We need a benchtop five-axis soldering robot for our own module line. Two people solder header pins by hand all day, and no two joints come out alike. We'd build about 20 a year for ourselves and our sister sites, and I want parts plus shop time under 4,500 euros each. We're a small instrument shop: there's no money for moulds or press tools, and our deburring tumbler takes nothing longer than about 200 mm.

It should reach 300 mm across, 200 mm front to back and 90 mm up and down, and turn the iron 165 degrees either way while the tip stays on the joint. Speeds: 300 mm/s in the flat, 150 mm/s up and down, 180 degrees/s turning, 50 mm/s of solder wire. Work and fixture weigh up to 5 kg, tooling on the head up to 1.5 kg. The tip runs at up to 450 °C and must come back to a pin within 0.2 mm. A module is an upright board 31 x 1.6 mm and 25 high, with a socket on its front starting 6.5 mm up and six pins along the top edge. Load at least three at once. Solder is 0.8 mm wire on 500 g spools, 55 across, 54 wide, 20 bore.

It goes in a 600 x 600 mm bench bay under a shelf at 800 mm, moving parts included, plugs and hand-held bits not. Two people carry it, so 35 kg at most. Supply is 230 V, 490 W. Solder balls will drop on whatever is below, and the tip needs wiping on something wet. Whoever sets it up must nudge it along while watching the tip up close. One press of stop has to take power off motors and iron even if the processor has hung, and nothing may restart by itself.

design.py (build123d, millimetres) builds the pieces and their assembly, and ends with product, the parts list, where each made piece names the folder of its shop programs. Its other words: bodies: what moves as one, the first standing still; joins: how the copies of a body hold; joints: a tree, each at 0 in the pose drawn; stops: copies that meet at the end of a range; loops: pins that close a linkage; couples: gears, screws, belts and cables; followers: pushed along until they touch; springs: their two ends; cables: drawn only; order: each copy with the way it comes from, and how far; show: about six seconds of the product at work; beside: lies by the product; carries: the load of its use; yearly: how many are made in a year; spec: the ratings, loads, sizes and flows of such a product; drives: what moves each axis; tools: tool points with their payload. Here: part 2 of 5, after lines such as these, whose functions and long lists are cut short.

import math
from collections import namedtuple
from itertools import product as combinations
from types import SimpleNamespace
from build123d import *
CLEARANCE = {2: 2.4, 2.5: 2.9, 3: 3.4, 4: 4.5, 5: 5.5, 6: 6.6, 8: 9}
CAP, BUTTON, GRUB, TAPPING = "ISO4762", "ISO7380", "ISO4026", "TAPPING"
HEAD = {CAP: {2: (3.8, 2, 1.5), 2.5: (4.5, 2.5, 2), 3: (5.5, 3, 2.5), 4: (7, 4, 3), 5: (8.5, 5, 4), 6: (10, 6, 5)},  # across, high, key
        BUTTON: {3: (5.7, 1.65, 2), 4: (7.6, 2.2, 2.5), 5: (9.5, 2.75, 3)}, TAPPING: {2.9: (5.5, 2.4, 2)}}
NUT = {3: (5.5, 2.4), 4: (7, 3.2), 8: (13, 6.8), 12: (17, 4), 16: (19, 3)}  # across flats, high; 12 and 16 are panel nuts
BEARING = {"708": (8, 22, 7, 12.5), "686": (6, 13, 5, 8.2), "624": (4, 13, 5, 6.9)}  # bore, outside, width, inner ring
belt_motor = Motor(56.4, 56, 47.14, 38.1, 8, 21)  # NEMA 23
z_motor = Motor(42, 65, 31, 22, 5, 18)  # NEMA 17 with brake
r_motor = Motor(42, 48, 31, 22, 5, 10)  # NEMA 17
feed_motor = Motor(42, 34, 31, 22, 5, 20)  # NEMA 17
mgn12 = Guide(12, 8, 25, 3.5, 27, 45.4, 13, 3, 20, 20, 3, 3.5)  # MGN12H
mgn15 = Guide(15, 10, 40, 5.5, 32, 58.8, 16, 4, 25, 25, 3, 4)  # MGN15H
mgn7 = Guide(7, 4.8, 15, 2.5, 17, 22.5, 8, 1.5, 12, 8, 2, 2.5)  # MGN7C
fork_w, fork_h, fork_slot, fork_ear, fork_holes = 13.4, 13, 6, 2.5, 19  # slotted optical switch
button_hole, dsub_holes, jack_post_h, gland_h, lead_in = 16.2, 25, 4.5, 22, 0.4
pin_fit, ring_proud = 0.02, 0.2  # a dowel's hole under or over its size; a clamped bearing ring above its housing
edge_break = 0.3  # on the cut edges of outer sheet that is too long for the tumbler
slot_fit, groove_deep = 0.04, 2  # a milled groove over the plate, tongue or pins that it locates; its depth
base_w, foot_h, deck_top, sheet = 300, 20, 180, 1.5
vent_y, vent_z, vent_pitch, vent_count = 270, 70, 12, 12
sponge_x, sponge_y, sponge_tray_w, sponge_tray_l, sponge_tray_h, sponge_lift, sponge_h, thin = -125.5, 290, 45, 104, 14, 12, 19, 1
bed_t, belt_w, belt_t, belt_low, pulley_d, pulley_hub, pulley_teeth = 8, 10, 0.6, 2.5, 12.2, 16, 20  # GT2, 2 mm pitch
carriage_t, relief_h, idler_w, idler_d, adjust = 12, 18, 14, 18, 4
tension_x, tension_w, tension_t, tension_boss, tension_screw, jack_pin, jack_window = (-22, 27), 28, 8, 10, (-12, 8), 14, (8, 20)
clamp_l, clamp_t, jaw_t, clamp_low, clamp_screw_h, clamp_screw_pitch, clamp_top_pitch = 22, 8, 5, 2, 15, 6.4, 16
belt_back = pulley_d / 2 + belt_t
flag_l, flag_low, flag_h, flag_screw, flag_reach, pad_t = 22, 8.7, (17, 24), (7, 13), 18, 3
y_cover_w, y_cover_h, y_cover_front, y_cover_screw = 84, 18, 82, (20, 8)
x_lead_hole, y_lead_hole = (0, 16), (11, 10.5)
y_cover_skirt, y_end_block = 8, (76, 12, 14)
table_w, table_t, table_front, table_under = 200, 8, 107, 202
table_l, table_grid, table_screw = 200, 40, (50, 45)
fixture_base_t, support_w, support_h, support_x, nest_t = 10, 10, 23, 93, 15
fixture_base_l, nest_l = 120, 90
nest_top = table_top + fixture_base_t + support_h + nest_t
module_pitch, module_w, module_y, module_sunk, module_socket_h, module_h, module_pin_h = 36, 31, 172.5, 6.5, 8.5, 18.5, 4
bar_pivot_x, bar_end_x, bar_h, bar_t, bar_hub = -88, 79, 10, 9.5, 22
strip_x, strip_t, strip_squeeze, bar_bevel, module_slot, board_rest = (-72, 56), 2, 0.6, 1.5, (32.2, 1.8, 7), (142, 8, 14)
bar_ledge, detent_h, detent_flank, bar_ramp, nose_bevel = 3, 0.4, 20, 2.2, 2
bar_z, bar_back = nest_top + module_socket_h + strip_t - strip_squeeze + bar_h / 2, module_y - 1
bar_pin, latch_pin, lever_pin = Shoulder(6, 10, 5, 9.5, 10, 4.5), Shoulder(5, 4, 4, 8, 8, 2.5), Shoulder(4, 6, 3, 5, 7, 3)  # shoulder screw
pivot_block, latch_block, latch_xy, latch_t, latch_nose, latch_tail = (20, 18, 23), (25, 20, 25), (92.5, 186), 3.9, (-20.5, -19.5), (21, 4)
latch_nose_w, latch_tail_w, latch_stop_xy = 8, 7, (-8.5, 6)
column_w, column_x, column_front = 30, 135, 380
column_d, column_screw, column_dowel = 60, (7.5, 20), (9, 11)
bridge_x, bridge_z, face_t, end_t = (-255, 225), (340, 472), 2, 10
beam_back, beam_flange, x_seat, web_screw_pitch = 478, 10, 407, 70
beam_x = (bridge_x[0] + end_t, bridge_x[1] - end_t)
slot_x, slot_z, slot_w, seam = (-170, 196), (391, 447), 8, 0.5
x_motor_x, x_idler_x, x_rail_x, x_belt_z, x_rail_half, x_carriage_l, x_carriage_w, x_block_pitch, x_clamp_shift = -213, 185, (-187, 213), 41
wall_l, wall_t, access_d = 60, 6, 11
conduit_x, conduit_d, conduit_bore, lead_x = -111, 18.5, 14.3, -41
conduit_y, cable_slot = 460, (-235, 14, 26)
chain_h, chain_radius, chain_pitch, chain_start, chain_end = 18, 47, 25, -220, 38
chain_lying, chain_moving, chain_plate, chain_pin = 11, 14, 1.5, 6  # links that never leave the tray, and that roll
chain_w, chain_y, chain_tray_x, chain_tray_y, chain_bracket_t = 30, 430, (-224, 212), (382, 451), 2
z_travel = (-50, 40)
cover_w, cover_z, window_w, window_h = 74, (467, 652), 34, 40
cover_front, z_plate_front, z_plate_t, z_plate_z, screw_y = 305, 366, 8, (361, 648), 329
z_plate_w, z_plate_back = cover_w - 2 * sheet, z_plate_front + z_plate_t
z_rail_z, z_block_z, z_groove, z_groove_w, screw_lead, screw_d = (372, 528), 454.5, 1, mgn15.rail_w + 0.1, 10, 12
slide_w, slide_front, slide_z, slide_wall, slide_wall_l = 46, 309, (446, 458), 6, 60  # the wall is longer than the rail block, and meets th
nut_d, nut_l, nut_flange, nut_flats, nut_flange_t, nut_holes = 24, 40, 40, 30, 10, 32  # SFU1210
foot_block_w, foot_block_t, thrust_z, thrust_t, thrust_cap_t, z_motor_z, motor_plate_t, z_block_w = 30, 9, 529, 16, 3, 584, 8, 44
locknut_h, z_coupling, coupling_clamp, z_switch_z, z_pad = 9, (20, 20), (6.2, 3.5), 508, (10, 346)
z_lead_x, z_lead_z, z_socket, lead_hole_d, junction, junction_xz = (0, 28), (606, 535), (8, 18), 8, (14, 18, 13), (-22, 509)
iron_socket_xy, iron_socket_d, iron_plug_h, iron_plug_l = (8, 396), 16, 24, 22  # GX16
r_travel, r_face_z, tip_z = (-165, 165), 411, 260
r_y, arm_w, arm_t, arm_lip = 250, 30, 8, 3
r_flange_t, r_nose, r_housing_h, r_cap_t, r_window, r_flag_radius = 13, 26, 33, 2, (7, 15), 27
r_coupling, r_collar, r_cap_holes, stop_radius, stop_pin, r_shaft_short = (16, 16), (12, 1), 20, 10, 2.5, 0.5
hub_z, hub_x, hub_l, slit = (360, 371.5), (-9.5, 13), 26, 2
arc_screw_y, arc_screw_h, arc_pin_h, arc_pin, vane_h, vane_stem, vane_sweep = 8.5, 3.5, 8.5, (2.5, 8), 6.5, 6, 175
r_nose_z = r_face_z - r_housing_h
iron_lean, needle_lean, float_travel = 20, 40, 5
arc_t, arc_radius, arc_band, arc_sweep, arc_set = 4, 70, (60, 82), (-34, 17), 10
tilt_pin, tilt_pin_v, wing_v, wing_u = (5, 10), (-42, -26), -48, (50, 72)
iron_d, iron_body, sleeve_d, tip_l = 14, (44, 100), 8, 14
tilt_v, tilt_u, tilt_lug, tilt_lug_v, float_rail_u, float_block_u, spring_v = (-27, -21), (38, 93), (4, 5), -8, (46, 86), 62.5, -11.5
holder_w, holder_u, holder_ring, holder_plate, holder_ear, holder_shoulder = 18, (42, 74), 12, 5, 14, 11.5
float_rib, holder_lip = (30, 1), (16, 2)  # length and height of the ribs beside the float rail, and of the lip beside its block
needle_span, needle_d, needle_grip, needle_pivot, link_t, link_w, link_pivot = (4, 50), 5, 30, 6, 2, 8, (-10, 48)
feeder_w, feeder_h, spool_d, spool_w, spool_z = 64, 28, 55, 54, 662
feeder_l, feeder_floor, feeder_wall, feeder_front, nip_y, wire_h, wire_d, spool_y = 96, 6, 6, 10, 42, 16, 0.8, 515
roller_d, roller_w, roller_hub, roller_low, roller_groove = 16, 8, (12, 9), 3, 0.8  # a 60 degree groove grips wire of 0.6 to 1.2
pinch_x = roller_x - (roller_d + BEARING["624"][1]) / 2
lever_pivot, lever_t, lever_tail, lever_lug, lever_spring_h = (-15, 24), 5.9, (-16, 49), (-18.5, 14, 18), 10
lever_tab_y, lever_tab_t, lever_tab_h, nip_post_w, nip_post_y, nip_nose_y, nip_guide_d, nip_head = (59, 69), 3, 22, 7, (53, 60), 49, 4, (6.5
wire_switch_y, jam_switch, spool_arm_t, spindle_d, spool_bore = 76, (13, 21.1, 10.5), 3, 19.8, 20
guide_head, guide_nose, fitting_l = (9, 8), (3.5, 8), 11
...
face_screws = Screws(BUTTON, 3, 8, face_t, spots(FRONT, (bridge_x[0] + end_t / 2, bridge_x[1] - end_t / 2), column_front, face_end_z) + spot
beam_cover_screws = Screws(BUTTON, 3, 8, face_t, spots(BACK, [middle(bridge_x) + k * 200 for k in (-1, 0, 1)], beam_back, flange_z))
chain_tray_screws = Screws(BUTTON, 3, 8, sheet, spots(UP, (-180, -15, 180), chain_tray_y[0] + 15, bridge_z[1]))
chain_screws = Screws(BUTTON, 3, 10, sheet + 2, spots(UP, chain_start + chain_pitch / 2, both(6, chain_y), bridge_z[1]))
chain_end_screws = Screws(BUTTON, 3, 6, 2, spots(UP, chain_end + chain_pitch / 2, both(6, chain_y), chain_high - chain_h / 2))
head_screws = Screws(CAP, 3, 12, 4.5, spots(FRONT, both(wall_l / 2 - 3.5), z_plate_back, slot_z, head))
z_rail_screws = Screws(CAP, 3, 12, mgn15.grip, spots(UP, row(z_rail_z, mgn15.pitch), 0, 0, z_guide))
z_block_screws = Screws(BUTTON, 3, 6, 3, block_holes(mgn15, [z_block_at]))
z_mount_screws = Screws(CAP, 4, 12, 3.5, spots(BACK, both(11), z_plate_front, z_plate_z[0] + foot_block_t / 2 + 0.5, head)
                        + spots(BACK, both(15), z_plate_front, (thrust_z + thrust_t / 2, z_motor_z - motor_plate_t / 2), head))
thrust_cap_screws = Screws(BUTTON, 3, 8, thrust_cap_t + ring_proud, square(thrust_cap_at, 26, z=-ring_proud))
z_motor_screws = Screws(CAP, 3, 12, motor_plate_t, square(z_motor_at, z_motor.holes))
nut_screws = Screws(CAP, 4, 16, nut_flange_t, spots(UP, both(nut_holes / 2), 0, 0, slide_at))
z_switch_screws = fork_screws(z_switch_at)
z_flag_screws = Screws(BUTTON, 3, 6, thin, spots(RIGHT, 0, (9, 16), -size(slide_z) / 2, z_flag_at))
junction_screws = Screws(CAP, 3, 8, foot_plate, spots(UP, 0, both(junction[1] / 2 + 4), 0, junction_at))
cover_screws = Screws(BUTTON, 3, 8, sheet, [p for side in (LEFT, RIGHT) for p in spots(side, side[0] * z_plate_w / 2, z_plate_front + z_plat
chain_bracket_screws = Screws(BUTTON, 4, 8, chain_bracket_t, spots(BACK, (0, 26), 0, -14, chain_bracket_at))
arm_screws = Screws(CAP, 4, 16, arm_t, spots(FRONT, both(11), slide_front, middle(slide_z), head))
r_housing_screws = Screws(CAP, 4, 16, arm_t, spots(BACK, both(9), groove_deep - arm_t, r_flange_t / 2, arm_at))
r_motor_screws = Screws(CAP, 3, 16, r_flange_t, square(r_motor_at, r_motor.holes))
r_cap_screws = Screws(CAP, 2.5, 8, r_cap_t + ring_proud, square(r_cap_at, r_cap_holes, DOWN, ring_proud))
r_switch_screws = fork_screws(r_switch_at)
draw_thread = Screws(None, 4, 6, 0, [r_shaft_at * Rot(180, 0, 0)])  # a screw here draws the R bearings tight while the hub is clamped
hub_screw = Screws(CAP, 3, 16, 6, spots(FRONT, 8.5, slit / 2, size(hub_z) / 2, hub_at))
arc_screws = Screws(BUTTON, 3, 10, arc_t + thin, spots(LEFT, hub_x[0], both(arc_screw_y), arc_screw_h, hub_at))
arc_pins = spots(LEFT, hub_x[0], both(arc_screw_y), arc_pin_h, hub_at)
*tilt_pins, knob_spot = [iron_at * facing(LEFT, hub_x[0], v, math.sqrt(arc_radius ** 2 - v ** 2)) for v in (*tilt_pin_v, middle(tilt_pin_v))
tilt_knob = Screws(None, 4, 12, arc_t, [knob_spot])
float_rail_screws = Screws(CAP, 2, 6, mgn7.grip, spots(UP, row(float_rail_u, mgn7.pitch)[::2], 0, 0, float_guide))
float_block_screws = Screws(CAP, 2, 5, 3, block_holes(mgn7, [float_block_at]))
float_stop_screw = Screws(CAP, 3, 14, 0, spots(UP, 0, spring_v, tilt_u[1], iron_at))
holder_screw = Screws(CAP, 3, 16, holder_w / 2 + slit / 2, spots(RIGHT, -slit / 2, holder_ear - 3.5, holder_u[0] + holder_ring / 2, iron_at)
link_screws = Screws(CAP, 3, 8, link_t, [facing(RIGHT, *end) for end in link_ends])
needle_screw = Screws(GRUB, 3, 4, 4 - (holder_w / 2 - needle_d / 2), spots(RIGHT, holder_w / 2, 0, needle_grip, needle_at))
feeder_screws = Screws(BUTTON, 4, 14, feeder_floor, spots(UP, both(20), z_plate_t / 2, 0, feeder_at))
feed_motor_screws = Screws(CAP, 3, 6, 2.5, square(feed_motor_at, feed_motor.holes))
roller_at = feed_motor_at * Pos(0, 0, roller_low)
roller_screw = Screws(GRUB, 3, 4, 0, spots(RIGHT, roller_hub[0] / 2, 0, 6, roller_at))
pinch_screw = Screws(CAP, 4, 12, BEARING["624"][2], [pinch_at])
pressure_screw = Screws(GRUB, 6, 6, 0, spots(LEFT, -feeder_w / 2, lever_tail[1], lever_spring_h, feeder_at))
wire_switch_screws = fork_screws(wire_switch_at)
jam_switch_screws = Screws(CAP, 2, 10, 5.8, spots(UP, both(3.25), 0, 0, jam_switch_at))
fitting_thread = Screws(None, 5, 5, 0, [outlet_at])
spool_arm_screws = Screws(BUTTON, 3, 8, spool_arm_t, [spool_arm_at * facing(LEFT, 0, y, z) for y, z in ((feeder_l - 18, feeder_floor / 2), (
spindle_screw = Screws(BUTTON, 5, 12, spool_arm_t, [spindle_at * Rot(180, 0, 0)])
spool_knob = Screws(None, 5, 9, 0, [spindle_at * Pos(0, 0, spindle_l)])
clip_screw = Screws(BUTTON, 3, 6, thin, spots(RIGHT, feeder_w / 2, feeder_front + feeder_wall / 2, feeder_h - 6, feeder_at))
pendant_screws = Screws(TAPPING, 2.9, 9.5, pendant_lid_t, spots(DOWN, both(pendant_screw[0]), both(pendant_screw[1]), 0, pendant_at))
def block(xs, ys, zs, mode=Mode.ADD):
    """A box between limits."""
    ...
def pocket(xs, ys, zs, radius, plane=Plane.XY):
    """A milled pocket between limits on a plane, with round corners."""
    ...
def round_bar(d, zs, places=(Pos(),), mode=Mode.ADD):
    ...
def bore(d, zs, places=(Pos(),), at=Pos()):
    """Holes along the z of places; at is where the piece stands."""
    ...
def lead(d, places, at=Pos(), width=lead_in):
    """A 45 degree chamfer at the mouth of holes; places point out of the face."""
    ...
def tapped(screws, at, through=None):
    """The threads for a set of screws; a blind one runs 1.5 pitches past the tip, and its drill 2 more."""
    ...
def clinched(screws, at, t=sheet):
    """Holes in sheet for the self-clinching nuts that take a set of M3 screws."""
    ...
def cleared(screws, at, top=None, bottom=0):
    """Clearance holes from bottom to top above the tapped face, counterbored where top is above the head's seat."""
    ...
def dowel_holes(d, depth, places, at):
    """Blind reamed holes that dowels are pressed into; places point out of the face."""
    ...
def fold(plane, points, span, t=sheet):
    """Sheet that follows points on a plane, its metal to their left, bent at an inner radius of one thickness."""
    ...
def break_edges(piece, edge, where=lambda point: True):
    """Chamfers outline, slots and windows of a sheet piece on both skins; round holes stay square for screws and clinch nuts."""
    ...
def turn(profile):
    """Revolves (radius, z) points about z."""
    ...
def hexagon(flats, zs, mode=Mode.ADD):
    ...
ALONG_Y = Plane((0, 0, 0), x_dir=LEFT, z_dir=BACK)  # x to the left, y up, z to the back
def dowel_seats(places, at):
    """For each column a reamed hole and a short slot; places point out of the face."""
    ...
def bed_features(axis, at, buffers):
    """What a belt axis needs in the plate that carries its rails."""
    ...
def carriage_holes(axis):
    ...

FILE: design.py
def make_x_carriage():
    low, top = mgn12.height, mgn12.height + carriage_t
    with BuildPart() as carriage:
        block(both(x_carriage_l / 2), both(x_carriage_w / 2), (low, top))
        for z in slot_z:
            block(both(wall_l / 2), both(wall_t / 2, z - x_belt_z), (top, x_seat - z_plate_back))
        block(both(x_carriage_l / 2), both(20), (low, relief_h), Mode.SUBTRACT)
        carriage_holes(X)
        tapped(head_screws, X.carriage)
    return carriage.part


def make_tensioner():
    with BuildPart() as slider:
        with BuildSketch(Plane.XY.offset(-bed_t)):
            with Locations((middle(tension_x), 0)):
                RectangleRounded(size(tension_x), tension_w, 3)
            with Locations(*[(tension_screw[0], y) for y in both(tension_screw[1])]):
                SlotCenterToCenter(2 * adjust, CLEARANCE[4], mode=Mode.SUBTRACT)
            with Locations((middle(jack_window), 0)):
                SlotOverall(size(jack_window), CLEARANCE[4], mode=Mode.SUBTRACT)
        extrude(amount=-tension_t)
        round_bar(tension_boss, (-bed_t, 0))
        tapped(X.idler_screw, X.idler, bed_t + tension_t)
        tapped(X.jack_screw, X.idler, tension_x[1] - jack_window[1] + 2)
    return slider.part


def make_belt_bracket():
    with BuildPart() as bracket:
        block(both(clamp_l / 2), (belt_back, belt_back + clamp_t), (clamp_low, relief_h))
        cleared(X.jaw_screws, X.clamp)
        tapped(X.bracket_screws, X.clamp)
    return bracket.part


def make_belt_clamp_plate():
    land, heel = pulley_d / 2, belt_low + belt_w + 0.5
    with BuildPart() as jaw:
        block(both(clamp_l / 2), (land - jaw_t, land), (clamp_low, relief_h - 0.3))
        block(both(clamp_l / 2), (land, belt_back), (heel, relief_h - 0.3))
        with BuildSketch(ALONG_Y.offset(land)):
            with Locations((0, (clamp_low + heel) / 2 - 1)), GridLocations(2, 0, 10, 1):
                SlotOverall(heel - clamp_low + 1.6, 1.2, rotation=90)  # GT2 tooth gaps
        extrude(amount=-0.8, mode=Mode.SUBTRACT)
        tapped(X.jaw_screws, X.clamp, jaw_t + belt_t)
    return jaw.part


def make_home_flag():
    with BuildPart() as flag:
        fold(Plane.XY, [(flag_l, thin / 2), (0, thin / 2), (0, -flag_screw[1] - 4)], flag_h, thin)
        block((6, flag_l), both(thin / 2), (flag_low, flag_h[0]))
        cleared(X.flag_screws, X.flag)
    return flag.part


def make_y_end_block():
    with BuildPart() as end:
        block(both(y_end_block[0] / 2), (0, y_end_block[1]), (0, y_end_block[2]))
        cleared(y_end_screws, y_end_places[0], y_end_block[2])
        tapped(y_cover_screws, y_end_places[0], y_end_block[1])
    return end.part


def make_y_cover(edge=edge_break):
    w, l, h = y_cover_w / 2, y_cover_half, y_cover_h
    with BuildPart() as cover:
        fold(ALONG_Y, [(w, h - y_cover_skirt), (w, h), (-w, h), (-w, h - y_cover_skirt)], both(l - 3 * sheet))
        fold(Plane.YZ, [(l, 0.5), (l, h), (-l, h), (-l, 0.5)], both(w - 3 * sheet))
        for side in (-1, 1):
            block(both(w), (side * l, side * (l - sheet)), (0.5, h - 3 * sheet))
        cleared(y_cover_screws, y_cover_at)
        break_edges(cover, edge)
    return cover.part


def make_table():
    with BuildPart() as table:
        with BuildSketch():
            RectangleRounded(table_w, table_l, 2)
            with GridLocations(table_grid, table_grid, 5, 5):
                Circle(4 / 2, mode=Mode.SUBTRACT)  # M4
        extrude(amount=table_t)
        cleared(table_screws, table_at, table_t)
    return table.part


# ================================================================ made pieces: fixture
def make_fixture_base():
    with BuildPart() as plate:
        block(both(table_w / 2), (0, fixture_base_l), (0, fixture_base_t))
        cleared(fixture_screws, fixture_base_at)
        cleared(nest_screws, fixture_base_at, support_h + fixture_base_t, support_h)
    return plate.part


def make_fixture_support():
    with BuildPart() as support:
        block(both(support_w / 2), both(nest_l / 2 - 2), (0, support_h))
        cleared(nest_screws, support_places[0], support_h)
    return support.part


def make_fixture_nest():
    """Each module stands on its socket, with its board in a slot."""
    with BuildPart() as nest:
        block(both(table_w / 2), (0, nest_l), (-nest_t, 0))
        with BuildSketch():
            with Locations((0, module_y - table_front)), GridLocations(module_pitch, 0, 4, 1):
                SlotOverall(*module_slot[:2])
        extrude(amount=-module_slot[2], mode=Mode.SUBTRACT)
        pocket(both(board_rest[0] / 2 + 4), both((board_rest[1] + slot_fit) / 2, rest_at.position.Y - table_front), (-groove_deep, 0), 3.5)
        tapped(nest_screws, nest_at)
        cleared(stand_screws, nest_at, nest_t)
        cleared(rest_screws, nest_at, nest_t - groove_deep)
    return nest.part


def make_board_rest():
    with BuildPart() as rest:
        Box(*board_rest, align=LOW)
        tapped(rest_screws, rest_at, board_rest[2])
    return rest.part


def make_pivot_block():
    with BuildPart() as stand:
        Box(*pivot_block, align=LOW)
        tapped(stand_screws, pivot_block_at)
        tapped(bar_screw, pivot_block_at, pivot_block[1])
    return stand.part


bar_bevel_x, bevel_offset = (bar_hub / 2 + 4, bar_end_x - bar_pivot_x), 0.5  # the bevel runs out in the cutter's cone


def make_hold_down_bar():
    nose, end, ledge = latch_xy[0] + latch_nose[0] - bar_pivot_x, bar_end_x - bar_pivot_x, bar_h / 2 - bar_ledge
    step, seat = nose - latch_nose_w / 2, nose + latch_nose_w / 2 - nose_bevel + 0.1
    crest = (seat + detent_h / math.tan(math.radians(detent_flank)), ledge + detent_h)
    with BuildPart() as bar:
        with BuildSketch() as outline:
            Circle(bar_hub / 2)
            Rectangle(end, bar_h, align=(Align.MIN, Align.CENTER))
            fillet(outline.vertices().filter_by_position(Axis.X, 1, bar_hub / 2 - 0.5), 4)
            # the latch rides up a ramp that draws the bar down, drops behind its crest and stops at a step
            Polygon((step, bar_h), (step, ledge), (seat, ledge), crest, (end, crest[1] - bar_ramp), (end, bar_h), align=None, mode=Mode.SUBTRACT)
            with Locations((step + 1.6, ledge)):
                Circle(1.6, mode=Mode.SUBTRACT)
        extrude(amount=bar_t)
        with BuildSketch(Plane.YZ.offset(bar_bevel_x[0])):  # it leads the boards' tops in
            Polygon((-bar_h / 2, 0), (bar_bevel - bar_h / 2, 0), (-bar_h / 2, bar_bevel), align=None)
        extrude(amount=size(bar_bevel_x), mode=Mode.SUBTRACT)
        with Locations((bar_bevel_x[0], -bar_h / 2 - bevel_offset)):
            Cone(bar_bevel + bevel_offset, 0, bar_bevel + bevel_offset, align=LOW, mode=Mode.SUBTRACT)
        bore(bar_pin.d + 0.1, (0, bar_t))
    return bar.part


def make_latch_block():
    with BuildPart() as stand:
        with BuildSketch():
            RectangleRounded(*latch_block[:2], 2)
        extrude(amount=latch_block[2])
        for screws in (stand_screws, latch_screw, latch_stop_screw, latch_block_screw):
            tapped(screws, latch_block_at)
    return stand.part


latch_nose_l = nest_top + latch_block[2] - bar_z - bar_h / 2 + bar_ledge


def make_latch():
    with BuildPart() as lever:
        with BuildSketch() as outline:
            for end, width in ((latch_nose, latch_nose_w), (latch_tail, latch_tail_w)):
                SlotCenterPoint(Vector(end) / 2, end, width)
            Circle(7)
            fillet(outline.vertices().filter_by(lambda v: math.hypot(v.X, v.Y) < 7.1 and len(outline.edges().filter_by(GeomType.LINE).filter_by(lambda e: e.distance_to(v) < 0.01))), 3)
        extrude(amount=latch_t)
        round_bar(latch_nose_w, (-latch_nose_l, 0), [Pos(*latch_nose)])
        chamfer(lever.edges().group_by(Axis.Z)[0], nose_bevel)
        bore(latch_pin.d + 0.1, (0, latch_t))
    return lever.part


# ================================================================ made pieces: columns and bridge
def make_column():
    with BuildPart() as column:
        with BuildSketch():
            Rectangle(column_w, column_d)
        extrude(amount=column_h)
        tapped(column_foot_screws, column_places[0])
        tapped(column_top_screws._replace(length=column_foot_screws.length, grip=column_foot_screws.grip), column_places[0])
        dowel_holes(5, 10.5, [p * Rot(180, 0, 0) for p in foot_dowels] + top_dowels, column_places[0])
    return column.part


def make_beam():
    """The web that carries the X axis; with the top and bottom plates it makes an H."""
    with BuildPart() as web:
        block((0, size(beam_x)), (x_seat - column_front, x_seat - column_front + bed_t), [z - bridge_z[0] for z in web_z])
        bed_features(X, beam_at, X.buffers[:1])
        bore(lead_hole_d, (-bed_t, 0), [X.switch * Pos(*x_lead_hole)], beam_at)
        tapped(web_screws, beam_at)
        tapped(beam_earth_screw, beam_at, bed_t)
    return web.part


def beam_plate(at, groove_z):
    """A plate with a groove for the web's edge, and the threads for the bridge's ends, face and cover."""
    block((0, size(beam_x)), (0, beam_back - column_front), (0, beam_flange))
    block((0, size(beam_x)), both((bed_t + slot_fit) / 2, x_seat + bed_t / 2 - column_front), groove_z, Mode.SUBTRACT)
    cleared(web_screws, at, beam_flange - groove_deep)
    for screws in (end_screws, face_screws, beam_cover_screws):
        tapped(screws, at)


def make_beam_bottom_plate():
    with BuildPart() as plate:
        beam_plate(beam_at, (beam_flange - groove_deep, beam_flange))
        cleared(column_top_screws, beam_at)
        dowel_seats([p * Rot(180, 0, 0) for p in top_dowels], beam_at)
        bore(20, (-beam_flange, 0), conduit_ends[1:], beam_at)  # M20 x 1.5
        bore(12, (-beam_flange, 0), [lead_gland_at], beam_at)  # M12 x 1.5
    return plate.part


def make_beam_top_plate():
    with BuildPart() as plate:
        beam_plate(beam_top_at, (0, groove_deep))
        bore(access_d, (0, size(bridge_z)), column_top_screws.spots, beam_top_at)
        bore(4.5, (0, size(bridge_z)), X.jaw_screws.spots, beam_top_at)
        pocket(both(cable_slot[1] / 2, cable_slot[0] - beam_x[0]), both(cable_slot[2] / 2, chain_y - column_front), (0, beam_flange), 5)
        tapped(chain_tray_screws, beam_top_at, beam_flange)
        tapped(chain_screws, beam_top_at, beam_flange)
    return plate.part


def end_plate(side, at):
    with BuildPart() as plate:
        block((0, side * end_t), (0, beam_back - column_front), (0, size(bridge_z)))
        cleared(end_screws, at, end_t)
        tapped(face_screws, at)
        bore(6, (0, 20), X.jack_screw.spots, at)  # for the key of the jack screw
    return plate.part


def make_left_end_plate():
    return end_plate(-1, left_end_at)


def make_right_end_plate():
    return end_plate(1, right_end_at)


def face_strip(edge, zs, slot=None):
    with BuildPart() as strip:
        block(both(size(bridge_x) / 2), (-face_t, 0), [z - bridge_z[0] for z in zs])
        if slot:
            block([x - middle(bridge_x) for x in slot_x], (-face_t, 0), both(slot_w / 2, slot - bridge_z[0]), Mode.SUBTRACT)
        cleared(face_screws, face_at)
        break_edges(strip, edge)
    return strip.part


def make_lower_face_strip(edge=edge_break):
    return face_strip(edge, (bridge_z[0], slot_z[0] + slot_w / 2 - seam), slot_z[0])


def make_middle_face_strip(edge=edge_break):
    return face_strip(edge, (slot_z[0] + slot_w / 2, slot_z[1] - slot_w / 2))


def make_upper_face_strip(edge=edge_break):
    return face_strip(edge, (slot_z[1] - slot_w / 2 + seam, bridge_z[1]), slot_z[1])


def make_beam_cover(edge=edge_break):
    with BuildPart() as cover:
        block(both(size(bridge_x) / 2), (0, face_t), (0, size(bridge_z)))
        with BuildSketch(Plane.XZ):
            with Locations((x_motor_x - middle(bridge_x) + 12, x_belt_z - bridge_z[0])), GridLocations(vent_pitch, 0, 6, 1):
                SlotOverall(44, 4, rotation=90)
        extrude(amount=-face_t, mode=Mode.SUBTRACT)
        cleared(beam_cover_screws, beam_cover_at)
        break_edges(cover, edge)
    return cover.part


def make_chain_tray(edge=edge_break):
    with BuildPart() as tray:
        fold(Plane.YZ, [(0, 0), (size(chain_tray_y), 0), (size(chain_tray_y), 12)], both(size(chain_tray_x) / 2))
        cleared(chain_tray_screws, chain_tray_at)
        cleared(chain_screws, chain_tray_at, sheet)
        break_edges(tray, edge)
    return tray.part


def make_chain_bracket():
    with BuildPart() as bracket:
        fold(Plane.YZ, [(chain_y + chain_w / 2 - z_plate_back, 0), (0, 0), (0, -21)], (-6, 34), chain_bracket_t)
        cleared(chain_bracket_screws, chain_bracket_at)
        bore(iron_socket_d + 0.2, (-chain_bracket_t, 0), [iron_socket_at], chain_bracket_at)
        clinched(chain_end_screws, chain_bracket_at, chain_bracket_t)
    return bracket.part


# ================================================================ made pieces: Z axis
def make_z_plate():
    """One groove lines up the rail, both bearings of the ball screw and the motor."""
    with BuildPart() as plate:
        block(both(z_plate_w / 2), (0, z_plate_t), (0, size(z_plate_z)))
        block(both(z_groove_w / 2), (0, z_groove), (0, size(z_plate_z)), Mode.SUBTRACT)
        cleared(head_screws, z_plate_at, z_plate_t)
        cleared(z_mount_screws, z_plate_at, z_plate_t)
        bore(lead_hole_d, (0, z_plate_t), [head * facing(BACK, x, z_plate_front, z) for x, z in zip(z_lead_x, z_lead_z)], z_plate_at)
        for screws in (z_rail_screws, z_switch_screws, chain_bracket_screws, junction_screws):
            tapped(screws, z_plate_at, z_plate_t)
        tapped(cover_screws, z_plate_at)
        tapped(feeder_screws, z_plate_at)
    return plate.part


def screw_bracket(width, front, zs):
    """A block that reaches from the Z plate round the ball screw, with a tongue for the plate's groove."""
    with BuildSketch(Plane.XY.offset(zs[0])) as outline:
        with Locations((0, (z_plate_front - screw_y - front) / 2)):
            Rectangle(width, z_plate_front - screw_y + front)
        fillet(outline.vertices().group_by(Axis.Y)[0], 4)
    extrude(outline.sketch, amount=size(zs))
    block(both((z_groove_w - slot_fit) / 2), (z_plate_front - screw_y, z_plate_front - screw_y + z_groove - 0.2), zs)


def make_z_foot_block():
    _, outside, width, _ = BEARING["686"]
    with BuildPart() as support:
        screw_bracket(foot_block_w, 10, (0, foot_block_t))
        bore(outside, (foot_block_t - width - 1, foot_block_t))
        bore(outside - 2.5, (0, foot_block_t))
        lead(outside, [Pos(0, 0, foot_block_t)])
        tapped(z_mount_screws, foot_block_at)
    return support.part


def make_z_bearing_block():
    _, outside, width, _ = BEARING["708"]
    with BuildPart() as housing:
        screw_bracket(z_block_w, 18, (0, thrust_t))
        bore(outside, (thrust_t + ring_proud - 2 * width, thrust_t))
        bore(outside - 3, (0, thrust_t))
        lead(outside, [Pos(0, 0, thrust_t)])
        tapped(thrust_cap_screws, thrust_at)
        tapped(z_mount_screws, thrust_at)
    return housing.part


def make_z_bearing_cap():
    with BuildPart() as cap:
        with BuildSketch():
            RectangleRounded(36, 36, 4)
            Circle(9, mode=Mode.SUBTRACT)
        extrude(amount=thrust_cap_t)
        cleared(thrust_cap_screws, thrust_cap_at)
    return cap.part


def make_z_motor_plate():
    with BuildPart() as plate:
        screw_bracket(z_block_w, z_motor.side / 2, (-motor_plate_t, 0))
        bore(z_motor.pilot + 0.1, (-motor_plate_t, 0))
        lead(z_motor.pilot + 0.1, [Pos()])
        cleared(z_motor_screws, motor_plate_at)
        tapped(z_mount_screws, motor_plate_at)
    return plate.part

def make_z_slide():
    back = z_plate_front + z_groove - mgn15.height - screw_y
    with BuildPart() as slide:
        block(both(slide_w / 2), (slide_front - screw_y, back), (-size(slide_z), 0))
        block(both(slide_w / 2), (back - slide_wall, back), both(slide_wall_l / 2, z_block_z - slide_z[1]))
        bore(nut_d + 0.1, (-size(slide_z), 0))
        lead(nut_d + 0.1, [Pos()])
        cleared(z_block_screws, slide_at, slide_wall)
        tapped(nut_screws, slide_at, size(slide_z))
        tapped(arm_screws, slide_at)
        tapped(z_flag_screws, slide_at)
    return slide.part


def make_z_flag():
    edge, top = z_plate_front - flag_low - screw_y, z_switch_z + 2 - z_travel[1] - slide_z[1]
    with BuildPart() as flag:
        with BuildSketch(Plane.YZ):
            Polygon((4, -11), (edge, -11), (edge, top), (edge - 8, top), (edge - 8, -1), (4, -1), align=None)
        extrude(amount=thin)
        cleared(z_flag_screws, z_flag_at)
    return flag.part


def make_z_cover():
    w, depth, height, corner = cover_w / 2, z_plate_back - cover_front, size(cover_z), 3 * sheet
    with BuildPart() as cover:
        fold(Plane.XY, [(-w, depth), (-w, 0), (w, 0), (w, depth)], (0, height - corner))
        fold(Plane.YZ, [(z_plate_front - cover_front - 1, height), (0, height), (0, height / 2)], both(w - corner))
        block(both(w - sheet - 0.7), (corner, z_plate_front - cover_front - 1), (height - sheet, height))
        for side in (-1, 1):
            block((side * w, side * (w - sheet)), (corner, depth), (height - corner, height))
        block(both(window_w / 2), (0, sheet), (0, window_h), Mode.SUBTRACT)
        cleared(cover_screws, cover_at)
    return cover.part


# ================================================================ made pieces: R axis and iron
def make_r_arm():
    """One groove takes the slide's edge and one the housing's flange, so that R stands parallel to Z."""
    slide = [z - r_face_z + r_flange_t for z in slide_z]
    with BuildPart() as arm:
        block(both(arm_w / 2), (-arm_t, groove_deep), (-arm_lip, slide[1] + arm_lip))
        block(both(arm_w / 2), (0, groove_deep), both((size(slide) + slot_fit) / 2, middle(slide)), Mode.SUBTRACT)
        block(both(arm_w / 2), (-arm_t, groove_deep - arm_t), both((r_flange_t + slot_fit) / 2, r_flange_t / 2), Mode.SUBTRACT)
        cleared(arm_screws, arm_at)
        cleared(r_housing_screws, arm_at)
    return arm.part


def make_r_housing():
    half, back, (_, outside, width, _) = r_motor.side / 2, slide_front - arm_t + groove_deep - r_y, BEARING["708"]
    with BuildPart() as housing:
        with BuildSketch() as flange:
            Rectangle(r_motor.side, r_motor.side)
            Rectangle(arm_w, back, align=(Align.CENTER, Align.MIN))
            with Locations((-r_flag_radius, 0)):
                Rectangle(14, 28)
            fillet(flange.vertices().filter_by(lambda v: abs(v.X + half) < 0.1 and abs(v.Y) < 15 or abs(v.X) < half - 1 and abs(v.Y - half) < 0.1), 3)
        extrude(amount=-r_flange_t)
        with BuildSketch():
            RectangleRounded(r_nose, r_nose, 1.5)
        extrude(amount=ring_proud - r_housing_h)
        bore(r_motor.pilot + 0.1, (-2.5, 0))
        bore(outside - 3, (-r_housing_h, 0))
        bore(outside, (-r_housing_h, 2 * width - r_housing_h))
        lead(outside, [facing(DOWN, 0, 0, ring_proud - r_housing_h)])
        with BuildSketch(Plane.XZ.offset(half)):
            with Locations((0, -3 - r_window[1] / 2)):
                SlotOverall(r_window[1], r_window[0], rotation=90)
        extrude(amount=5 - half, mode=Mode.SUBTRACT)
        cleared(r_motor_screws, r_housing_at)
        for screws in (r_housing_screws, r_cap_screws, r_switch_screws):
            tapped(screws, r_housing_at)
    return housing.part


def make_r_bearing_cap():
    with BuildPart() as cap:
        with BuildSketch():
            RectangleRounded(r_nose, r_nose, 1.5)
            Circle(7, mode=Mode.SUBTRACT)
            with Locations((0, stop_radius)):
                Circle((stop_pin - pin_fit) / 2, mode=Mode.SUBTRACT)
        extrude(amount=-r_cap_t)
        cleared(r_cap_screws, r_cap_at)
    return cap.part


r_journal = r_nose_z + 2 * BEARING["708"][2] - hub_z[0] - r_shaft_short
r_shaft_l = r_face_z - r_motor.reach - 1 - hub_z[0] - r_shaft_short
r_shaft_profile = [(0, 0), (3.5, 0), (4, 0.5), (4, r_journal), (r_collar[0] / 2, r_journal), (r_collar[0] / 2, r_journal + r_collar[1]),
                   (2.5, r_journal + r_collar[1]), (2.5, r_shaft_l - 0.5), (2, r_shaft_l), (0, r_shaft_l)]


def make_r_shaft():
    with BuildPart() as shaft:
        turn(r_shaft_profile)
        tapped(draw_thread, r_shaft_at)
    return shaft.part


r_spacer_l, r_spacer_bore = r_nose_z - hub_z[1], 8.1


def make_r_spacer():
    with BuildPart() as ring:
        round_bar(r_collar[0], (0, r_spacer_l))
        bore(r_spacer_bore, (0, r_spacer_l))
    return ring.part


def make_r_hub():
    with BuildPart() as hub:
        with BuildSketch():
            with Locations((middle(hub_x), 0)):
                RectangleRounded(size(hub_x), hub_l, 1)
            Circle(4, mode=Mode.SUBTRACT)
            Rectangle(hub_x[1], slit, align=(Align.MIN, Align.CENTER), mode=Mode.SUBTRACT)
        extrude(amount=size(hub_z))
        bore(stop_pin - pin_fit, (0, size(hub_z)), [Pos(0, -stop_radius)])
        cleared(hub_screw, hub_at, (hub_l + slit) / 2, slit)
        tapped(hub_screw, hub_at, (hub_l - slit) / 2)
        tapped(arc_screws, hub_at)
        dowel_holes(arc_pin[0], arc_pin[1] - arc_t + 0.5, arc_pins, hub_at)
    return hub.part


def make_r_flag():
    """A half-circle vane: the switch is dark at every angle on one side of home and lit on the other."""
    out, step, top = hub_x[0] - arc_t + r_flag_radius, size(hub_z) - 0.5, r_face_z - r_flange_t - fork_h + 5.5 - hub_z[0]
    with BuildPart() as flag:
        fold(ALONG_Y, [(0, 0.5), (0, step), (out - thin / 2, step), (out - thin / 2, top)][::-1], (-vane_stem, 0), thin)
        block((-thin, 0), both(hub_l / 2), (0.5, step - 3))
        with BuildSketch(Plane.XZ):
            with Locations((-out, top - vane_h / 2)):
                Rectangle(thin, vane_h)
        revolve(axis=Axis((r_flag_radius - out, 0, 0), DOWN), revolution_arc=vane_sweep)
        with Locations(Pos(r_flag_radius - out, 0, top - vane_h / 2) * Rot(0, 0, -vane_sweep) * Pos(-r_flag_radius, 1.5)):
            Box(thin, 3, vane_h)
        cleared(arc_screws, r_flag_at, bottom=arc_t)
    return flag.part


def on_arc(radius, angle):
    """A point about the tip, as (y, z); angle counts from upright toward the back."""
    return (radius * math.sin(math.radians(angle)), radius * math.cos(math.radians(angle)))


def make_tilt_arc():
    with BuildPart() as arc:
        with BuildSketch(Plane.YZ) as outline:
            with BuildLine():
                ends = [[on_arc(r, a) for a in (arc_sweep[0], 0, arc_sweep[1])] for r in arc_band]
                for points in ends:
                    ThreePointArc(*points)
                Line(ends[0][0], ends[1][0])
                Line(ends[0][2], ends[1][2])
            make_face()
            with Locations((0, hub_z[1] - tip_z)):
                Rectangle(hub_l, hub_z[1] - tip_z - arc_radius - 5, align=(Align.CENTER, Align.MAX))
            fillet(outline.vertices().filter_by(lambda v: abs(v.X) > 1), 3)
            front, back = [iron_lean + math.degrees(math.asin(v / arc_radius)) for v in tilt_pin_v]
            SlotArc(Edge.make_three_point_arc(*[on_arc(arc_radius, a) for a in (front - arc_set, back, back + arc_set)]), tilt_pin[0] + slot_fit, mode=Mode.SUBTRACT)
        extrude(amount=-arc_t, dir=RIGHT)
        cleared(arc_screws, arc_at, arc_t)
        bore(arc_pin[0] + pin_fit, (0, arc_t), arc_pins[:1], arc_at)
        with BuildSketch(Plane(arc_at.inverse() * arc_pins[1])):
            SlotCenterToCenter(1, arc_pin[0] + pin_fit)
        extrude(amount=arc_t, mode=Mode.SUBTRACT)
    return arc.part


def make_tilt_block():
    xs = (hub_x[0], holder_w / 2 - 0.5)
    with BuildPart() as tilt:
        block(xs, (tilt_v[0], tilt_lug_v), tilt_u)
        block(xs, (tilt_v[1], tilt_lug_v), (tilt_u[0] + tilt_lug[0], tilt_u[1] - tilt_lug[1]), Mode.SUBTRACT)
        block(xs, (wing_v, tilt_v[0]), wing_u)
        for side, edge in zip((-1, 1), xs):
            block((side * (mgn7.rail_w + slot_fit) / 2, edge), (tilt_v[1], tilt_v[1] + float_rib[1]), both(float_rib[0] / 2, middle(float_rail_u)))
        dowel_holes(tilt_pin[0], tilt_pin[1] - arc_t + 1, tilt_pins, iron_at)
        tapped(float_rail_screws, iron_at, size(tilt_v))
        tapped(float_stop_screw, iron_at, tilt_lug[1])
        tapped(tilt_knob, iron_at)
    return tilt.part


def make_iron_holder():
    back = tilt_v[1] + mgn7.height
    with BuildPart() as holder:
        block(both(holder_w / 2), (back, back + holder_plate), holder_u)
        block(both(holder_w / 2), (back, holder_ear), (holder_u[0], holder_u[0] + holder_ring))
        block((mgn7.block_w / 2, mgn7.block_w / 2 + holder_lip[1]), (back - holder_lip[1], back + holder_plate), both(holder_lip[0] / 2, float_block_u))
        bore(iron_d, (iron_body[0], holder_u[1]))
        bore(holder_shoulder, holder_u)  # the iron goes in to this shoulder
        block(both(slit / 2), (0, holder_ear), holder_u, Mode.SUBTRACT)
        cleared(float_block_screws, iron_at, holder_plate)
        cleared(holder_screw, iron_at, bottom=slit)
        tapped(holder_screw, iron_at, (holder_w - slit) / 2)
        tapped(link_screws._replace(spots=link_screws.spots[:1]), iron_at)
    return holder.part


def make_needle_link():
    with BuildPart() as link:
        with BuildSketch():
            with Locations((link_l / 2, 0)):
                SlotCenterToCenter(link_l + 4, link_w)
            SlotCenterPoint((3, 0), (-2, 0), CLEARANCE[3], mode=Mode.SUBTRACT)
            with Locations((link_l, 0)):
                Circle(CLEARANCE[3] / 2, mode=Mode.SUBTRACT)
        extrude(amount=link_t)
    return link.part


def make_needle_clamp():
    with BuildPart() as clamp:
        block((-5, holder_w / 2), (-4.5, needle_pivot + 4), both(5, needle_grip))
        bore(needle_d + 0.1, both(5, needle_grip))
        tapped(link_screws._replace(spots=link_screws.spots[1:]), needle_at)
        tapped(needle_screw, needle_at, holder_w / 2)
    return clamp.part


Spring = namedtuple("Spring", "wire outer coils free fitted")
float_spring = Spring(0.4, 4.4, 12, 22, tilt_u[1] - tilt_lug[1] - holder_u[1])  # 0.3 N/mm, 2.4 N as fitted
pinch_spring = Spring(0.7, 4.6, 7, 12.2, lever_tail[0] + feeder_w / 2 - pressure_screw.length)  # 5 N/mm, 11 N as fitted, 19 N on the wire
jam_spring = Spring(0.7, 9.8, 5, 16.5, outlet_step[1] - outlet_boss[1])  # 0.56 N/mm, 3.6 N as fitted


def coil(spring):
    with BuildPart() as tube:
        round_bar(spring.outer, (0, spring.fitted))
        bore(spring.outer - 2 * spring.wire, (0, spring.fitted))
    return tube.part


def make_float_spring():
    return coil(float_spring)


def make_pinch_spring():
    return coil(pinch_spring)


def make_jam_spring():
    return coil(jam_spring)


# ================================================================ made pieces: wire feeder
def make_feeder_body():
    half, boss_back, plinth = feeder_w / 2, feeder_front + outlet_boss[1], (jam_switch[0] + 6, jam_switch[1] + 4)
    with BuildPart() as body:
        block(both(half), (0, feeder_l), (0, feeder_floor))
        for y in (feeder_front, feeder_l - feeder_wall):
            block(both(half), (y, y + feeder_wall), (0, feeder_h))
        block((-half, lever_lug[0]), both(lever_lug[1] / 2, lever_tail[1]), (0, lever_lug[2]))
        block(outlet_boss[0], (feeder_front, boss_back), (0, feeder_h))
        block(both(nip_post_w / 2), nip_post_y, (0, wire_h + 4))
        with BuildSketch():
            Polygon((outlet_boss[0][0], feeder_front), (plinth[0], feeder_front), plinth, (4, plinth[1]), (outlet_boss[0][0], boss_back), align=None)
        extrude(amount=jam_switch[2])
        fillet(body.edges().filter_by(Axis.Z).filter_by(lambda e: abs(e.center().Y - feeder_front - feeder_wall) < 0.01 and abs(e.center().X) < half - 1), 3)
        bore(feed_motor.pilot + 0.1, (0, feeder_floor), [feed_motor_at], feeder_at)
        bore(outlet_d + 0.1, (-outlet_boss[1], 0), [outlet_at], feeder_at)
        bore(6, (-feeder_wall, 0), [inlet_guide_at], feeder_at)  # M6
        bore(nip_guide_d - pin_fit, (-size(nip_post_y), 0), [nip_guide_at], feeder_at)
        bore(lever_pin.thread, (-feeder_floor, 0), [lever_at], feeder_at)  # M3
        cleared(feeder_screws, feeder_at)
        cleared(feed_motor_screws, feeder_at, feeder_floor)
        tapped(wire_switch_screws, feeder_at, feeder_floor)
        tapped(pressure_screw, feeder_at, half + lever_lug[0])
        for screws in (jam_switch_screws, spool_arm_screws, clip_screw):
            tapped(screws, feeder_at)
    return body.part


roller_l, roller_bore = roller_hub[1] + roller_w, feed_motor.shaft + 0.02


def make_feed_roller():
    with BuildPart() as roller:
        round_bar(roller_hub[0], (0, roller_hub[1]))
        round_bar(roller_d, (roller_hub[1], roller_l))
        with BuildSketch(Plane.XZ):
            with Locations((roller_d / 2 - roller_groove, wire_h - roller_low)):
                Polygon((0, 0), *[(2 * roller_groove, z) for z in both(2 * roller_groove * math.tan(math.radians(30)))], align=None)
        revolve(axis=Axis.Z, mode=Mode.SUBTRACT)
        bore(roller_bore, (0, roller_l))
        tapped(roller_screw, roller_at, roller_hub[0] / 2)
    return roller.part


def make_pinch_lever():
    axle, tail, tab = Vector(pinch_x, nip_y) - Vector(lever_pivot), Vector(lever_tail) - Vector(lever_pivot), [y - lever_pivot[1] for y in lever_tab_y]
    with BuildPart() as lever:
        with BuildSketch() as outline:
            Polygon((-4.5, -4.5), (4.5, -4.5), (4.5, 8), (axle.X + 4.5, axle.Y - 3), (axle.X + 4.5, axle.Y + 4.5), (tail.X + 5, tail.Y + 4.5), (tail.X + 5, tab[1] + 2), (tail.X, tab[1] + 2),
                    (tail.X, tail.Y - 6), (-4.5, 4.5), align=None)
            fillet(outline.vertices(), 2)
        extrude(amount=lever_t)
        round_bar(6.5, (0, wire_h - BEARING["624"][2] / 2 - feeder_floor), [Pos(axle)])
        block((tail.X, tail.X + lever_tab_t), tab, (0, lever_tab_h))  # a finger opens the nip here with 13 N
        bore(lever_pin.d + 0.05, (0, lever_t))
        tapped(pinch_screw, lever_at, wire_h - BEARING["624"][2] / 2 - feeder_floor)
    return lever.part


guide_bore, guide_relief, tube_d, tube_socket, nip_funnel, outlet_funnel = 1.6, 1.8, 3, 6, 5.5, 4.4
guide_profile = [(guide_bore / 2, -feeder_wall - guide_nose[1]), (guide_nose[0] / 2, -feeder_wall - guide_nose[1]), (guide_nose[0] / 2, -feeder_wall - 0.7), (2.3, -feeder_wall - 0.7), (3, -feeder_wall),
                 (3, -guide_relief), (2.3, -guide_relief), (2.3, 0), (guide_head[0] / 2, 0), (guide_head[0] / 2, guide_head[1]), (tube_d / 2, guide_head[1]), (tube_d / 2, guide_head[1] - tube_socket), (guide_bore / 2, guide_head[1] - tube_socket - 0.3)]


def make_wire_guide():
    with BuildPart() as guide:
        turn(guide_profile)
    return guide.part


nip_guide_l = nip_post_y[1] - nip_nose_y
nip_guide_profile = [(nip_guide_d - 0.8, -nip_guide_l), (nip_guide_d, 0.4 - nip_guide_l), (nip_guide_d, 0), (nip_head[0], 0), nip_head]  # diameter, height


def make_nip_guide():
    """It takes the wire in by a funnel and lets it go 7 before the nip."""
    with BuildPart() as guide:
        turn([(0, -nip_guide_l), *[(d / 2, z) for d, z in nip_guide_profile], (0, nip_head[1])])
        bore(guide_bore, (-nip_guide_l, nip_head[1]))
        lead(guide_bore, [Pos(0, 0, nip_head[1])], width=(nip_funnel - guide_bore) / 2)
    return guide.part


outlet_l = outlet_step[1] + outlet_collar[1] + outlet_nose[1]
outlet_profile = [(outlet_d - 0.6, 0), (outlet_d, 0.3), (outlet_d, outlet_boss[1] + jam_travel), (outlet_step[0], outlet_boss[1] + jam_travel), outlet_step, (outlet_collar[0], outlet_step[1]),
                  (outlet_collar[0], outlet_l - outlet_nose[1]), (outlet_nose[0], outlet_l - outlet_nose[1]), (outlet_nose[0], outlet_l)]  # diameter, depth


def make_outlet_guide():
    """Blocked wire stretches the tube, which draws this guide out against its spring until the collar trips the jam switch."""
    with BuildPart() as guide:
        turn([(0, 0), *[(d / 2, -depth) for d, depth in outlet_profile], (0, -outlet_l)])
        bore(guide_bore, (-outlet_l, 0))
        lead(guide_bore, [facing(DOWN, 0, 0, -outlet_l)], width=(outlet_funnel - guide_bore) / 2)
        tapped(fitting_thread, outlet_at)
    return guide.part


def make_spool_arm():
    axle = (spool_y - z_plate_front, spool_z - z_plate_z[1])
    with BuildPart() as arm:
        with BuildSketch(Plane.YZ) as outline:
            Polygon((feeder_l - 24, -2), (axle[0] + 10, axle[1] - 10), (axle[0] + 10, axle[1] + 10), (feeder_l - 10, feeder_h), (feeder_l - 24, 8), align=None)
            fillet(outline.vertices(), 4)
        extrude(amount=-spool_arm_t)
        cleared(spool_arm_screws, spool_arm_at)
        cleared(spindle_screw, spool_arm_at)
    return arm.part


spindle_collar = (25, (feeder_w - spool_w) / 2 - 0.1)


def make_spool_spindle():
    with BuildPart() as spindle:
        turn([(0, 0), (spindle_collar[0] / 2, 0), (spindle_collar[0] / 2, spindle_collar[1]), (spindle_d / 2, spindle_collar[1]), (spindle_d / 2, spindle_l - 1), (spindle_d / 2 - 1, spindle_l), (0, spindle_l)])
        tapped(spindle_screw, spindle_at)
        tapped(spool_knob, spindle_at)
    return spindle.part


# ================================================================ made pieces: pendant
def make_pendant_case():
    rise = pendant_l * math.tan(math.radians(pendant_slope))
    with BuildPart() as case:
        with BuildSketch():
            RectangleRounded(pendant_w, pendant_l, 4)
        extrude(amount=pendant_front_h + rise + 1)
        split(bisect_by=Plane(pendant_face), keep=Keep.BOTTOM)
        fillet(case.faces().sort_by(Axis.Z)[-1].edges(), 1.5)
        with BuildPart(mode=Mode.SUBTRACT):
            with BuildSketch():
                RectangleRounded(pendant_w - 2 * pendant_wall, pendant_l - 2 * pendant_wall, 2)
                with GridLocations(2 * pendant_screw[0] + 2, 2 * pendant_screw[1] + 2, 2, 2):
                    RectangleRounded(10, 10, 3, mode=Mode.SUBTRACT)
            extrude(amount=pendant_front_h + rise)
            split(bisect_by=Plane(pendant_face).offset(-pendant_wall), keep=Keep.BOTTOM)
        bore(button_hole + 0.2, (-pendant_wall - 1, 1), pendant_keys)
        bore(12.4, (-pendant_wall, 0), [pendant_gland])
        bore(2.3, (-10, 0), pendant_screws.spots, pendant_at)
    return case.part


def make_pendant_lid():
    with BuildPart() as lid:
        with BuildSketch():
            RectangleRounded(pendant_w, pendant_l, 4)
        extrude(amount=pendant_lid_t)
        cleared(pendant_screws, pendant_foot_at)
    return lid.part


# ================================================================ bought pieces
def make_screw(kind, d, length):
    with BuildPart() as screw:
        point = [(0, -length), (0.38 * d, -length), (d / 2, 0.12 * d - length)]
        if kind == GRUB:
            turn([*point, (d / 2, 0), (0, 0)])
            hexagon(d / 2, (-0.39 * length, 0), Mode.SUBTRACT)
        else:
            across, high, key = HEAD[kind][d]
            crown = [(across / 2, 0.9 * high), (0.45 * across, high)] if kind == CAP else [(across / 2, 0.25 * high), (0.4 * across, 0.7 * high), (0.24 * across, high)]
            turn([*point, (d / 2, 0), (across / 2, 0), *crown, (0, high)])
            hexagon(key, (0.45 * high, high), Mode.SUBTRACT)
    return screw.part


def fitted(screws):
    """A copy of the screw at each spot."""
    screw = make_screw(screws.kind, screws.d, screws.length)
    return [spot * Pos(0, 0, screws.grip) * screw for spot in screws.spots]


def make_nut(d):
    with BuildPart() as nut:
        hexagon(NUT[d][0], (0, NUT[d][1]))
        bore(d, (0, NUT[d][1]))
    return nut.part


def make_round(*steps, hole=0):
    """Steps (diameter, from, to) on one axis: pins, studs, clinch parts, buffers, couplings, knobs."""
    with BuildPart() as piece:
        for d, *zs in steps:
            round_bar(d, zs)
        if hole:
            bore(hole, (min(s[1] for s in steps), max(s[2] for s in steps)))
    return piece.part


def make_shoulder_screw(pin):
    top = pin.length + pin.high
    with BuildPart() as screw:
        round_bar(pin.thread, (-pin.reach, 0))
        round_bar(pin.d, (0, pin.length))
        round_bar(pin.head, (pin.length, top))
        hexagon(pin.d / 2, (top - 0.6 * pin.high, top), Mode.SUBTRACT)
    return screw.part


def make_hex_fitting(thread, flats, height, hole, socket):
    """A threaded stud under a hexagon; socket: its diameter and depth."""
    with BuildPart() as fitting:
        round_bar(thread[0], (-thread[1], 0))
        hexagon(flats, (0, height))
        bore(socket[0], (height - socket[1], height))
        if hole:
            bore(hole, (-thread[1], height))
    return fitting.part


def make_dowel(d, length):
    with BuildPart() as pin:
        round_bar(d, (0, length))
        chamfer(pin.edges().filter_by(GeomType.CIRCLE), d / 10)
    return pin.part


def make_inner_ring(name):
    hole, _, width, inner = BEARING[name]
    return make_round((inner, 0, width), hole=hole)


def make_outer_ring(name):
    _, outside, width, inner = BEARING[name]
    with BuildPart() as ring:
        turn([(inner / 2, 0.3), (outside / 2 - 1.4, 0.3), (outside / 2 - 1.4, 0), (outside / 2, 0), (outside / 2, width), (outside / 2 - 1.4, width), (outside / 2 - 1.4, width - 0.3), (inner / 2, width - 0.3)])
    return ring.part


def make_motor(motor, end_cap=0, socket=(2, 12)):
    """The case, face on z = 0, with its lead socket toward -x."""
    length = motor.length - end_cap
    with BuildPart() as case:
        with BuildSketch() as outline:
            Rectangle(motor.side, motor.side)
            chamfer(outline.vertices(), 3)
        extrude(amount=-length)
        round_bar(motor.pilot, (0, 1.6))
        block((-motor.side / 2 - 6, 0), both(8), [-length / 2 - z for z in socket])
        bore(motor.shaft + 0.1, (-length + 4, 1.6))
        if motor == belt_motor:
            with Locations((0, 0, -length)), GridLocations(motor.side, motor.side, 2, 2):
                Box(20, 20, length - 5, align=LOW, mode=Mode.SUBTRACT)
            bore(5.2, (-5, 0), square(Pos(), motor.holes))
        else:
            bore(3, (-4.5, 0), square(Pos(), motor.holes))
    return case.part


def make_motor_cap(motor, end_cap):
    with BuildPart() as cap:
        with BuildSketch(Plane.XY.offset(-motor.length)) as outline:
            Rectangle(motor.side, motor.side)
            chamfer(outline.vertices(), 3)
        extrude(amount=end_cap)
        bore(16, (-motor.length, 1 - motor.length))
    return cap.part


def make_motor_shaft(motor):
    with BuildPart() as shaft:
        round_bar(motor.shaft, (10 - motor.length, motor.reach))
        block((motor.shaft / 2 - 0.5, motor.shaft), both(motor.shaft), (2, motor.reach), Mode.SUBTRACT)
    return shaft.part


def make_rail(guide, span):
    with BuildPart() as rail:
        block(both(size(span) / 2), both(guide.rail_w / 2), (0, guide.rail_h))
        for side in (-1, 1):
            block(both(size(span) / 2), both(guide.rail_w / 14, side * guide.rail_w / 2), both(guide.rail_h / 9, 0.7 * guide.rail_h), Mode.SUBTRACT)
        holes = spots(UP, [x - middle(span) for x in row(span, guide.pitch)], 0, 0)
        bore(CLEARANCE[guide.screw], (0, guide.grip), holes)
        bore(2 * guide.screw, (guide.grip, guide.rail_h), holes)
    return rail.part


def make_block(guide):
    with BuildPart() as runner:
        block(both(0.36 * guide.block_l), both(guide.block_w / 2), (guide.under, guide.height))
        block(both(guide.block_l / 2), both(guide.block_w / 2 - 0.3), (guide.under, guide.height - 0.3))
        block(both(guide.block_l / 2), both(guide.rail_w / 2 + 0.02), (0, guide.rail_h + 0.02), Mode.SUBTRACT)
        bore(guide.screw, (-guide.thread, 0), block_holes(guide, [Pos()]))
    return runner.part


def toothed_wheel(flange_d, zs):
    """GT2 teeth between two flanges."""
    round_bar(pulley_d, zs)
    with Locations((0, 0, zs[0])), PolarLocations(pulley_d / 2 - 0.2, pulley_teeth):
        Cylinder(0.55, size(zs), align=LOW, mode=Mode.SUBTRACT)
    round_bar(flange_d, (zs[0] - 1.5, zs[0]))
    round_bar(flange_d, (zs[1], zs[1] + 1.5))


wheel_z = (belt_low - 0.5, belt_low + belt_w + 0.5)


def make_pulley():
    with BuildPart() as pulley:
        toothed_wheel(pulley_hub, wheel_z)
        round_bar(pulley_hub, (wheel_z[0] - 7.5, wheel_z[0]))
        bore(belt_motor.shaft, (-bed_t, relief_h))
        tapped(X.pulley_screw, X.frame, pulley_hub / 2)
    return pulley.part


def make_idler():
    with BuildPart() as idler:
        toothed_wheel(idler_d, wheel_z)
        bore(7.1, (0, relief_h))
    return idler.part


def make_belt(axis):  # its teeth are left off
    with BuildPart() as belt:
        with BuildSketch(Plane.XY.offset(belt_low)):
            with Locations((axis.idler_l / 2, 0)):
                SlotCenterToCenter(axis.idler_l, 2 * belt_back)
                SlotCenterToCenter(axis.idler_l, pulley_d, mode=Mode.SUBTRACT)
        extrude(amount=belt_w)
    return belt.part


def make_fork_switch():
    with BuildPart() as fork:
        with BuildSketch():
            SlotOverall(26, 7)
        extrude(amount=fork_ear)
        block(both(3), both(fork_w / 2), (0, fork_h))
        block(both(3), both(fork_slot / 2), (fork_h / 2, fork_h), Mode.SUBTRACT)
        bore(3.3, (0, fork_ear), spots(UP, both(fork_holes / 2), 0, 0))
    return fork.part


def make_jam_switch():
    with BuildPart() as switch:
        block(both(6.4), (-1.5, 5), (0, jam_switch_screws.grip))
        bore(2.2, (0, jam_switch_screws.grip), jam_switch_screws.spots, jam_switch_at)
    return switch.part


def make_jam_switch_lever():
    """It trips 6.8 from the switch's holes."""
    with BuildPart() as lever:
        with BuildSketch(Plane.XY.offset(1)):
            Polygon((6, 5), (6, 5.3), (-7.5, 8.8), (-7.5, 8.5), align=None)
        extrude(amount=4)
    return lever.part


def make_ball_screw():
    """Origin at the fixed bearings' shoulder."""
    # the ball track is a helix; it is drawn as rings
    foot, journal = z_plate_z[0] + foot_block_t + 1 - thrust_shoulder, 2 * BEARING["708"][2] + locknut_h + 1
    track = [(r, foot + 5 * k + dz) for k in range(int(-foot / 5) - 1) for r, dz in ((screw_d / 2, 2), (screw_d / 2 - 0.9, 2.8), (screw_d / 2 - 0.9, 3.7), (screw_d / 2, 4.5))]
    with BuildPart() as screw:
        turn([(0, foot - 9), (3, foot - 9), (3, foot), (screw_d / 2, foot), *track, (screw_d / 2, 0), (4, 0), (4, journal), (3, journal), (3, journal + 9), (0, journal + 9)])
    return screw.part


thrust_shoulder = thrust_z + thrust_t + ring_proud - 2 * BEARING["708"][2]


def make_ball_nut():
    with BuildPart() as nut:
        with BuildSketch():
            Circle(nut_flange / 2)
            Rectangle(nut_flange, nut_flats, mode=Mode.INTERSECT)
        extrude(amount=nut_flange_t)
        round_bar(nut_d, (nut_flange_t - nut_l, 0))
        bore(screw_d + 0.1, both(nut_l))
        cleared(nut_screws, slide_at)
    return nut.part


def make_locknut():
    with BuildPart() as nut:
        round_bar(11.5, (0, 4))
        hexagon(13, (4, locknut_h))
        bore(8, (0, locknut_h))
    return nut.part


def make_coupling(d, length, lower, upper, screws=None):
    with BuildPart() as coupling:
        round_bar(d, (0, length))
        bore(lower, (0, length / 2))
        bore(upper, (length / 2, length))
        with BuildSketch(Plane.XZ):
            with Locations((d / 2, length / 2)), GridLocations(0, 2, 1, 3):
                Rectangle(3, 0.6)
        revolve(axis=Axis.Z, mode=Mode.SUBTRACT)
        if screws:
            for zs in ((0, 2 * coupling_clamp[1]), (length - 2 * coupling_clamp[1], length)):
                block((0, d), both(0.5), zs, Mode.SUBTRACT)
            cleared(screws, z_coupling_at, d)
            tapped(screws, z_coupling_at, d / 2)
    return coupling.part


def chain_link(k, inner, bars=(-1, 1)):
    """Link k of a straight run along x. An inner link has the pins and an outer one the eyes; the stops that limit the bend are left off."""
    half, centre = chain_w / 2 - (chain_plate + 0.1) * inner, (k + 0.5) * chain_pitch
    with BuildSketch(Plane.XZ.offset(half - chain_plate), Plane.XZ.offset(-half)) as plates:
        with Locations((centre, 0)):
            SlotCenterToCenter(chain_pitch, chain_h - 0.2)
            if not inner:
                with GridLocations(chain_pitch, 0, 2, 1):
                    Circle(chain_pin / 2 + 0.05, mode=Mode.SUBTRACT)
    extrude(plates.sketch, amount=chain_plate)
    for side in bars:
        block(both(4, centre), both(half - 0.5), both(1, side * (chain_h / 2 - 1)))
    if inner:
        round_bar(chain_pin, (half, chain_w / 2), [p for side in (FRONT, BACK) for p in spots(side, both(chain_pitch / 2, centre), 0, 0)])


def make_chain_link(inner):
    with BuildPart() as link:
        chain_link(0, inner)
    return link.part


def make_chain_run():
    """The links that never leave the tray, with the fixed end; they are drawn as one."""
    with BuildPart() as run:
        for k in range(chain_lying):
            chain_link(k, k % 2, (-1, 1) if k else (-1,))
        round_bar(chain_pin + 1, (chain_w / 2 - chain_plate - 0.2, chain_w / 2), [p for side in (FRONT, BACK) for p in spots(side, [k * chain_pitch for k in range(1, chain_lying)], 0, 0)])
        cleared(chain_screws, chain_at, bottom=sheet)
    return run.part


def make_chain_end():
    with BuildPart() as end:
        chain_link(0, True, (1,))
        cleared(chain_end_screws, chain_end_at)
    return end.part


def make_gland(thread, flats, height, hole, socket=None):
    with BuildPart() as gland:
        round_bar(thread, (-8, 0))
        hexagon(flats, (0, 3.5))
        round_bar(flats - 1, (3.5, height))
        chamfer(gland.edges().group_by(Axis.Z)[-1], 1.5)
        bore(hole, (-8, height))
        if socket:
            bore(socket, (4, height))
    return gland.part


def make_conduit():
    length = column_h - 8
    ribs = [(r, 14 + 4 * k + dz) for k in range(int((length - 28) / 4)) for r, dz in ((conduit_d / 2, 1), (conduit_d / 2 - 1, 1.5), (conduit_d / 2 - 1, 2.5), (conduit_d / 2, 3))]
    with BuildPart() as conduit:
        turn([(conduit_bore / 2, 0), (conduit_d / 2, 0), *ribs, (conduit_d / 2, length), (conduit_bore / 2, length)])
    return conduit.part


def make_push_button():
    with BuildPart() as button:
        turn([(0, -24), (8, -24), (8, 0), (9, 0), (9, 1), (7.8, 2), (6.6, 2), (6.6, 0.6), (5.6, 0.6), (5.6, 2), (0, 2)])
        block(both(4), both(0.4), (-30, -24))
    return button.part
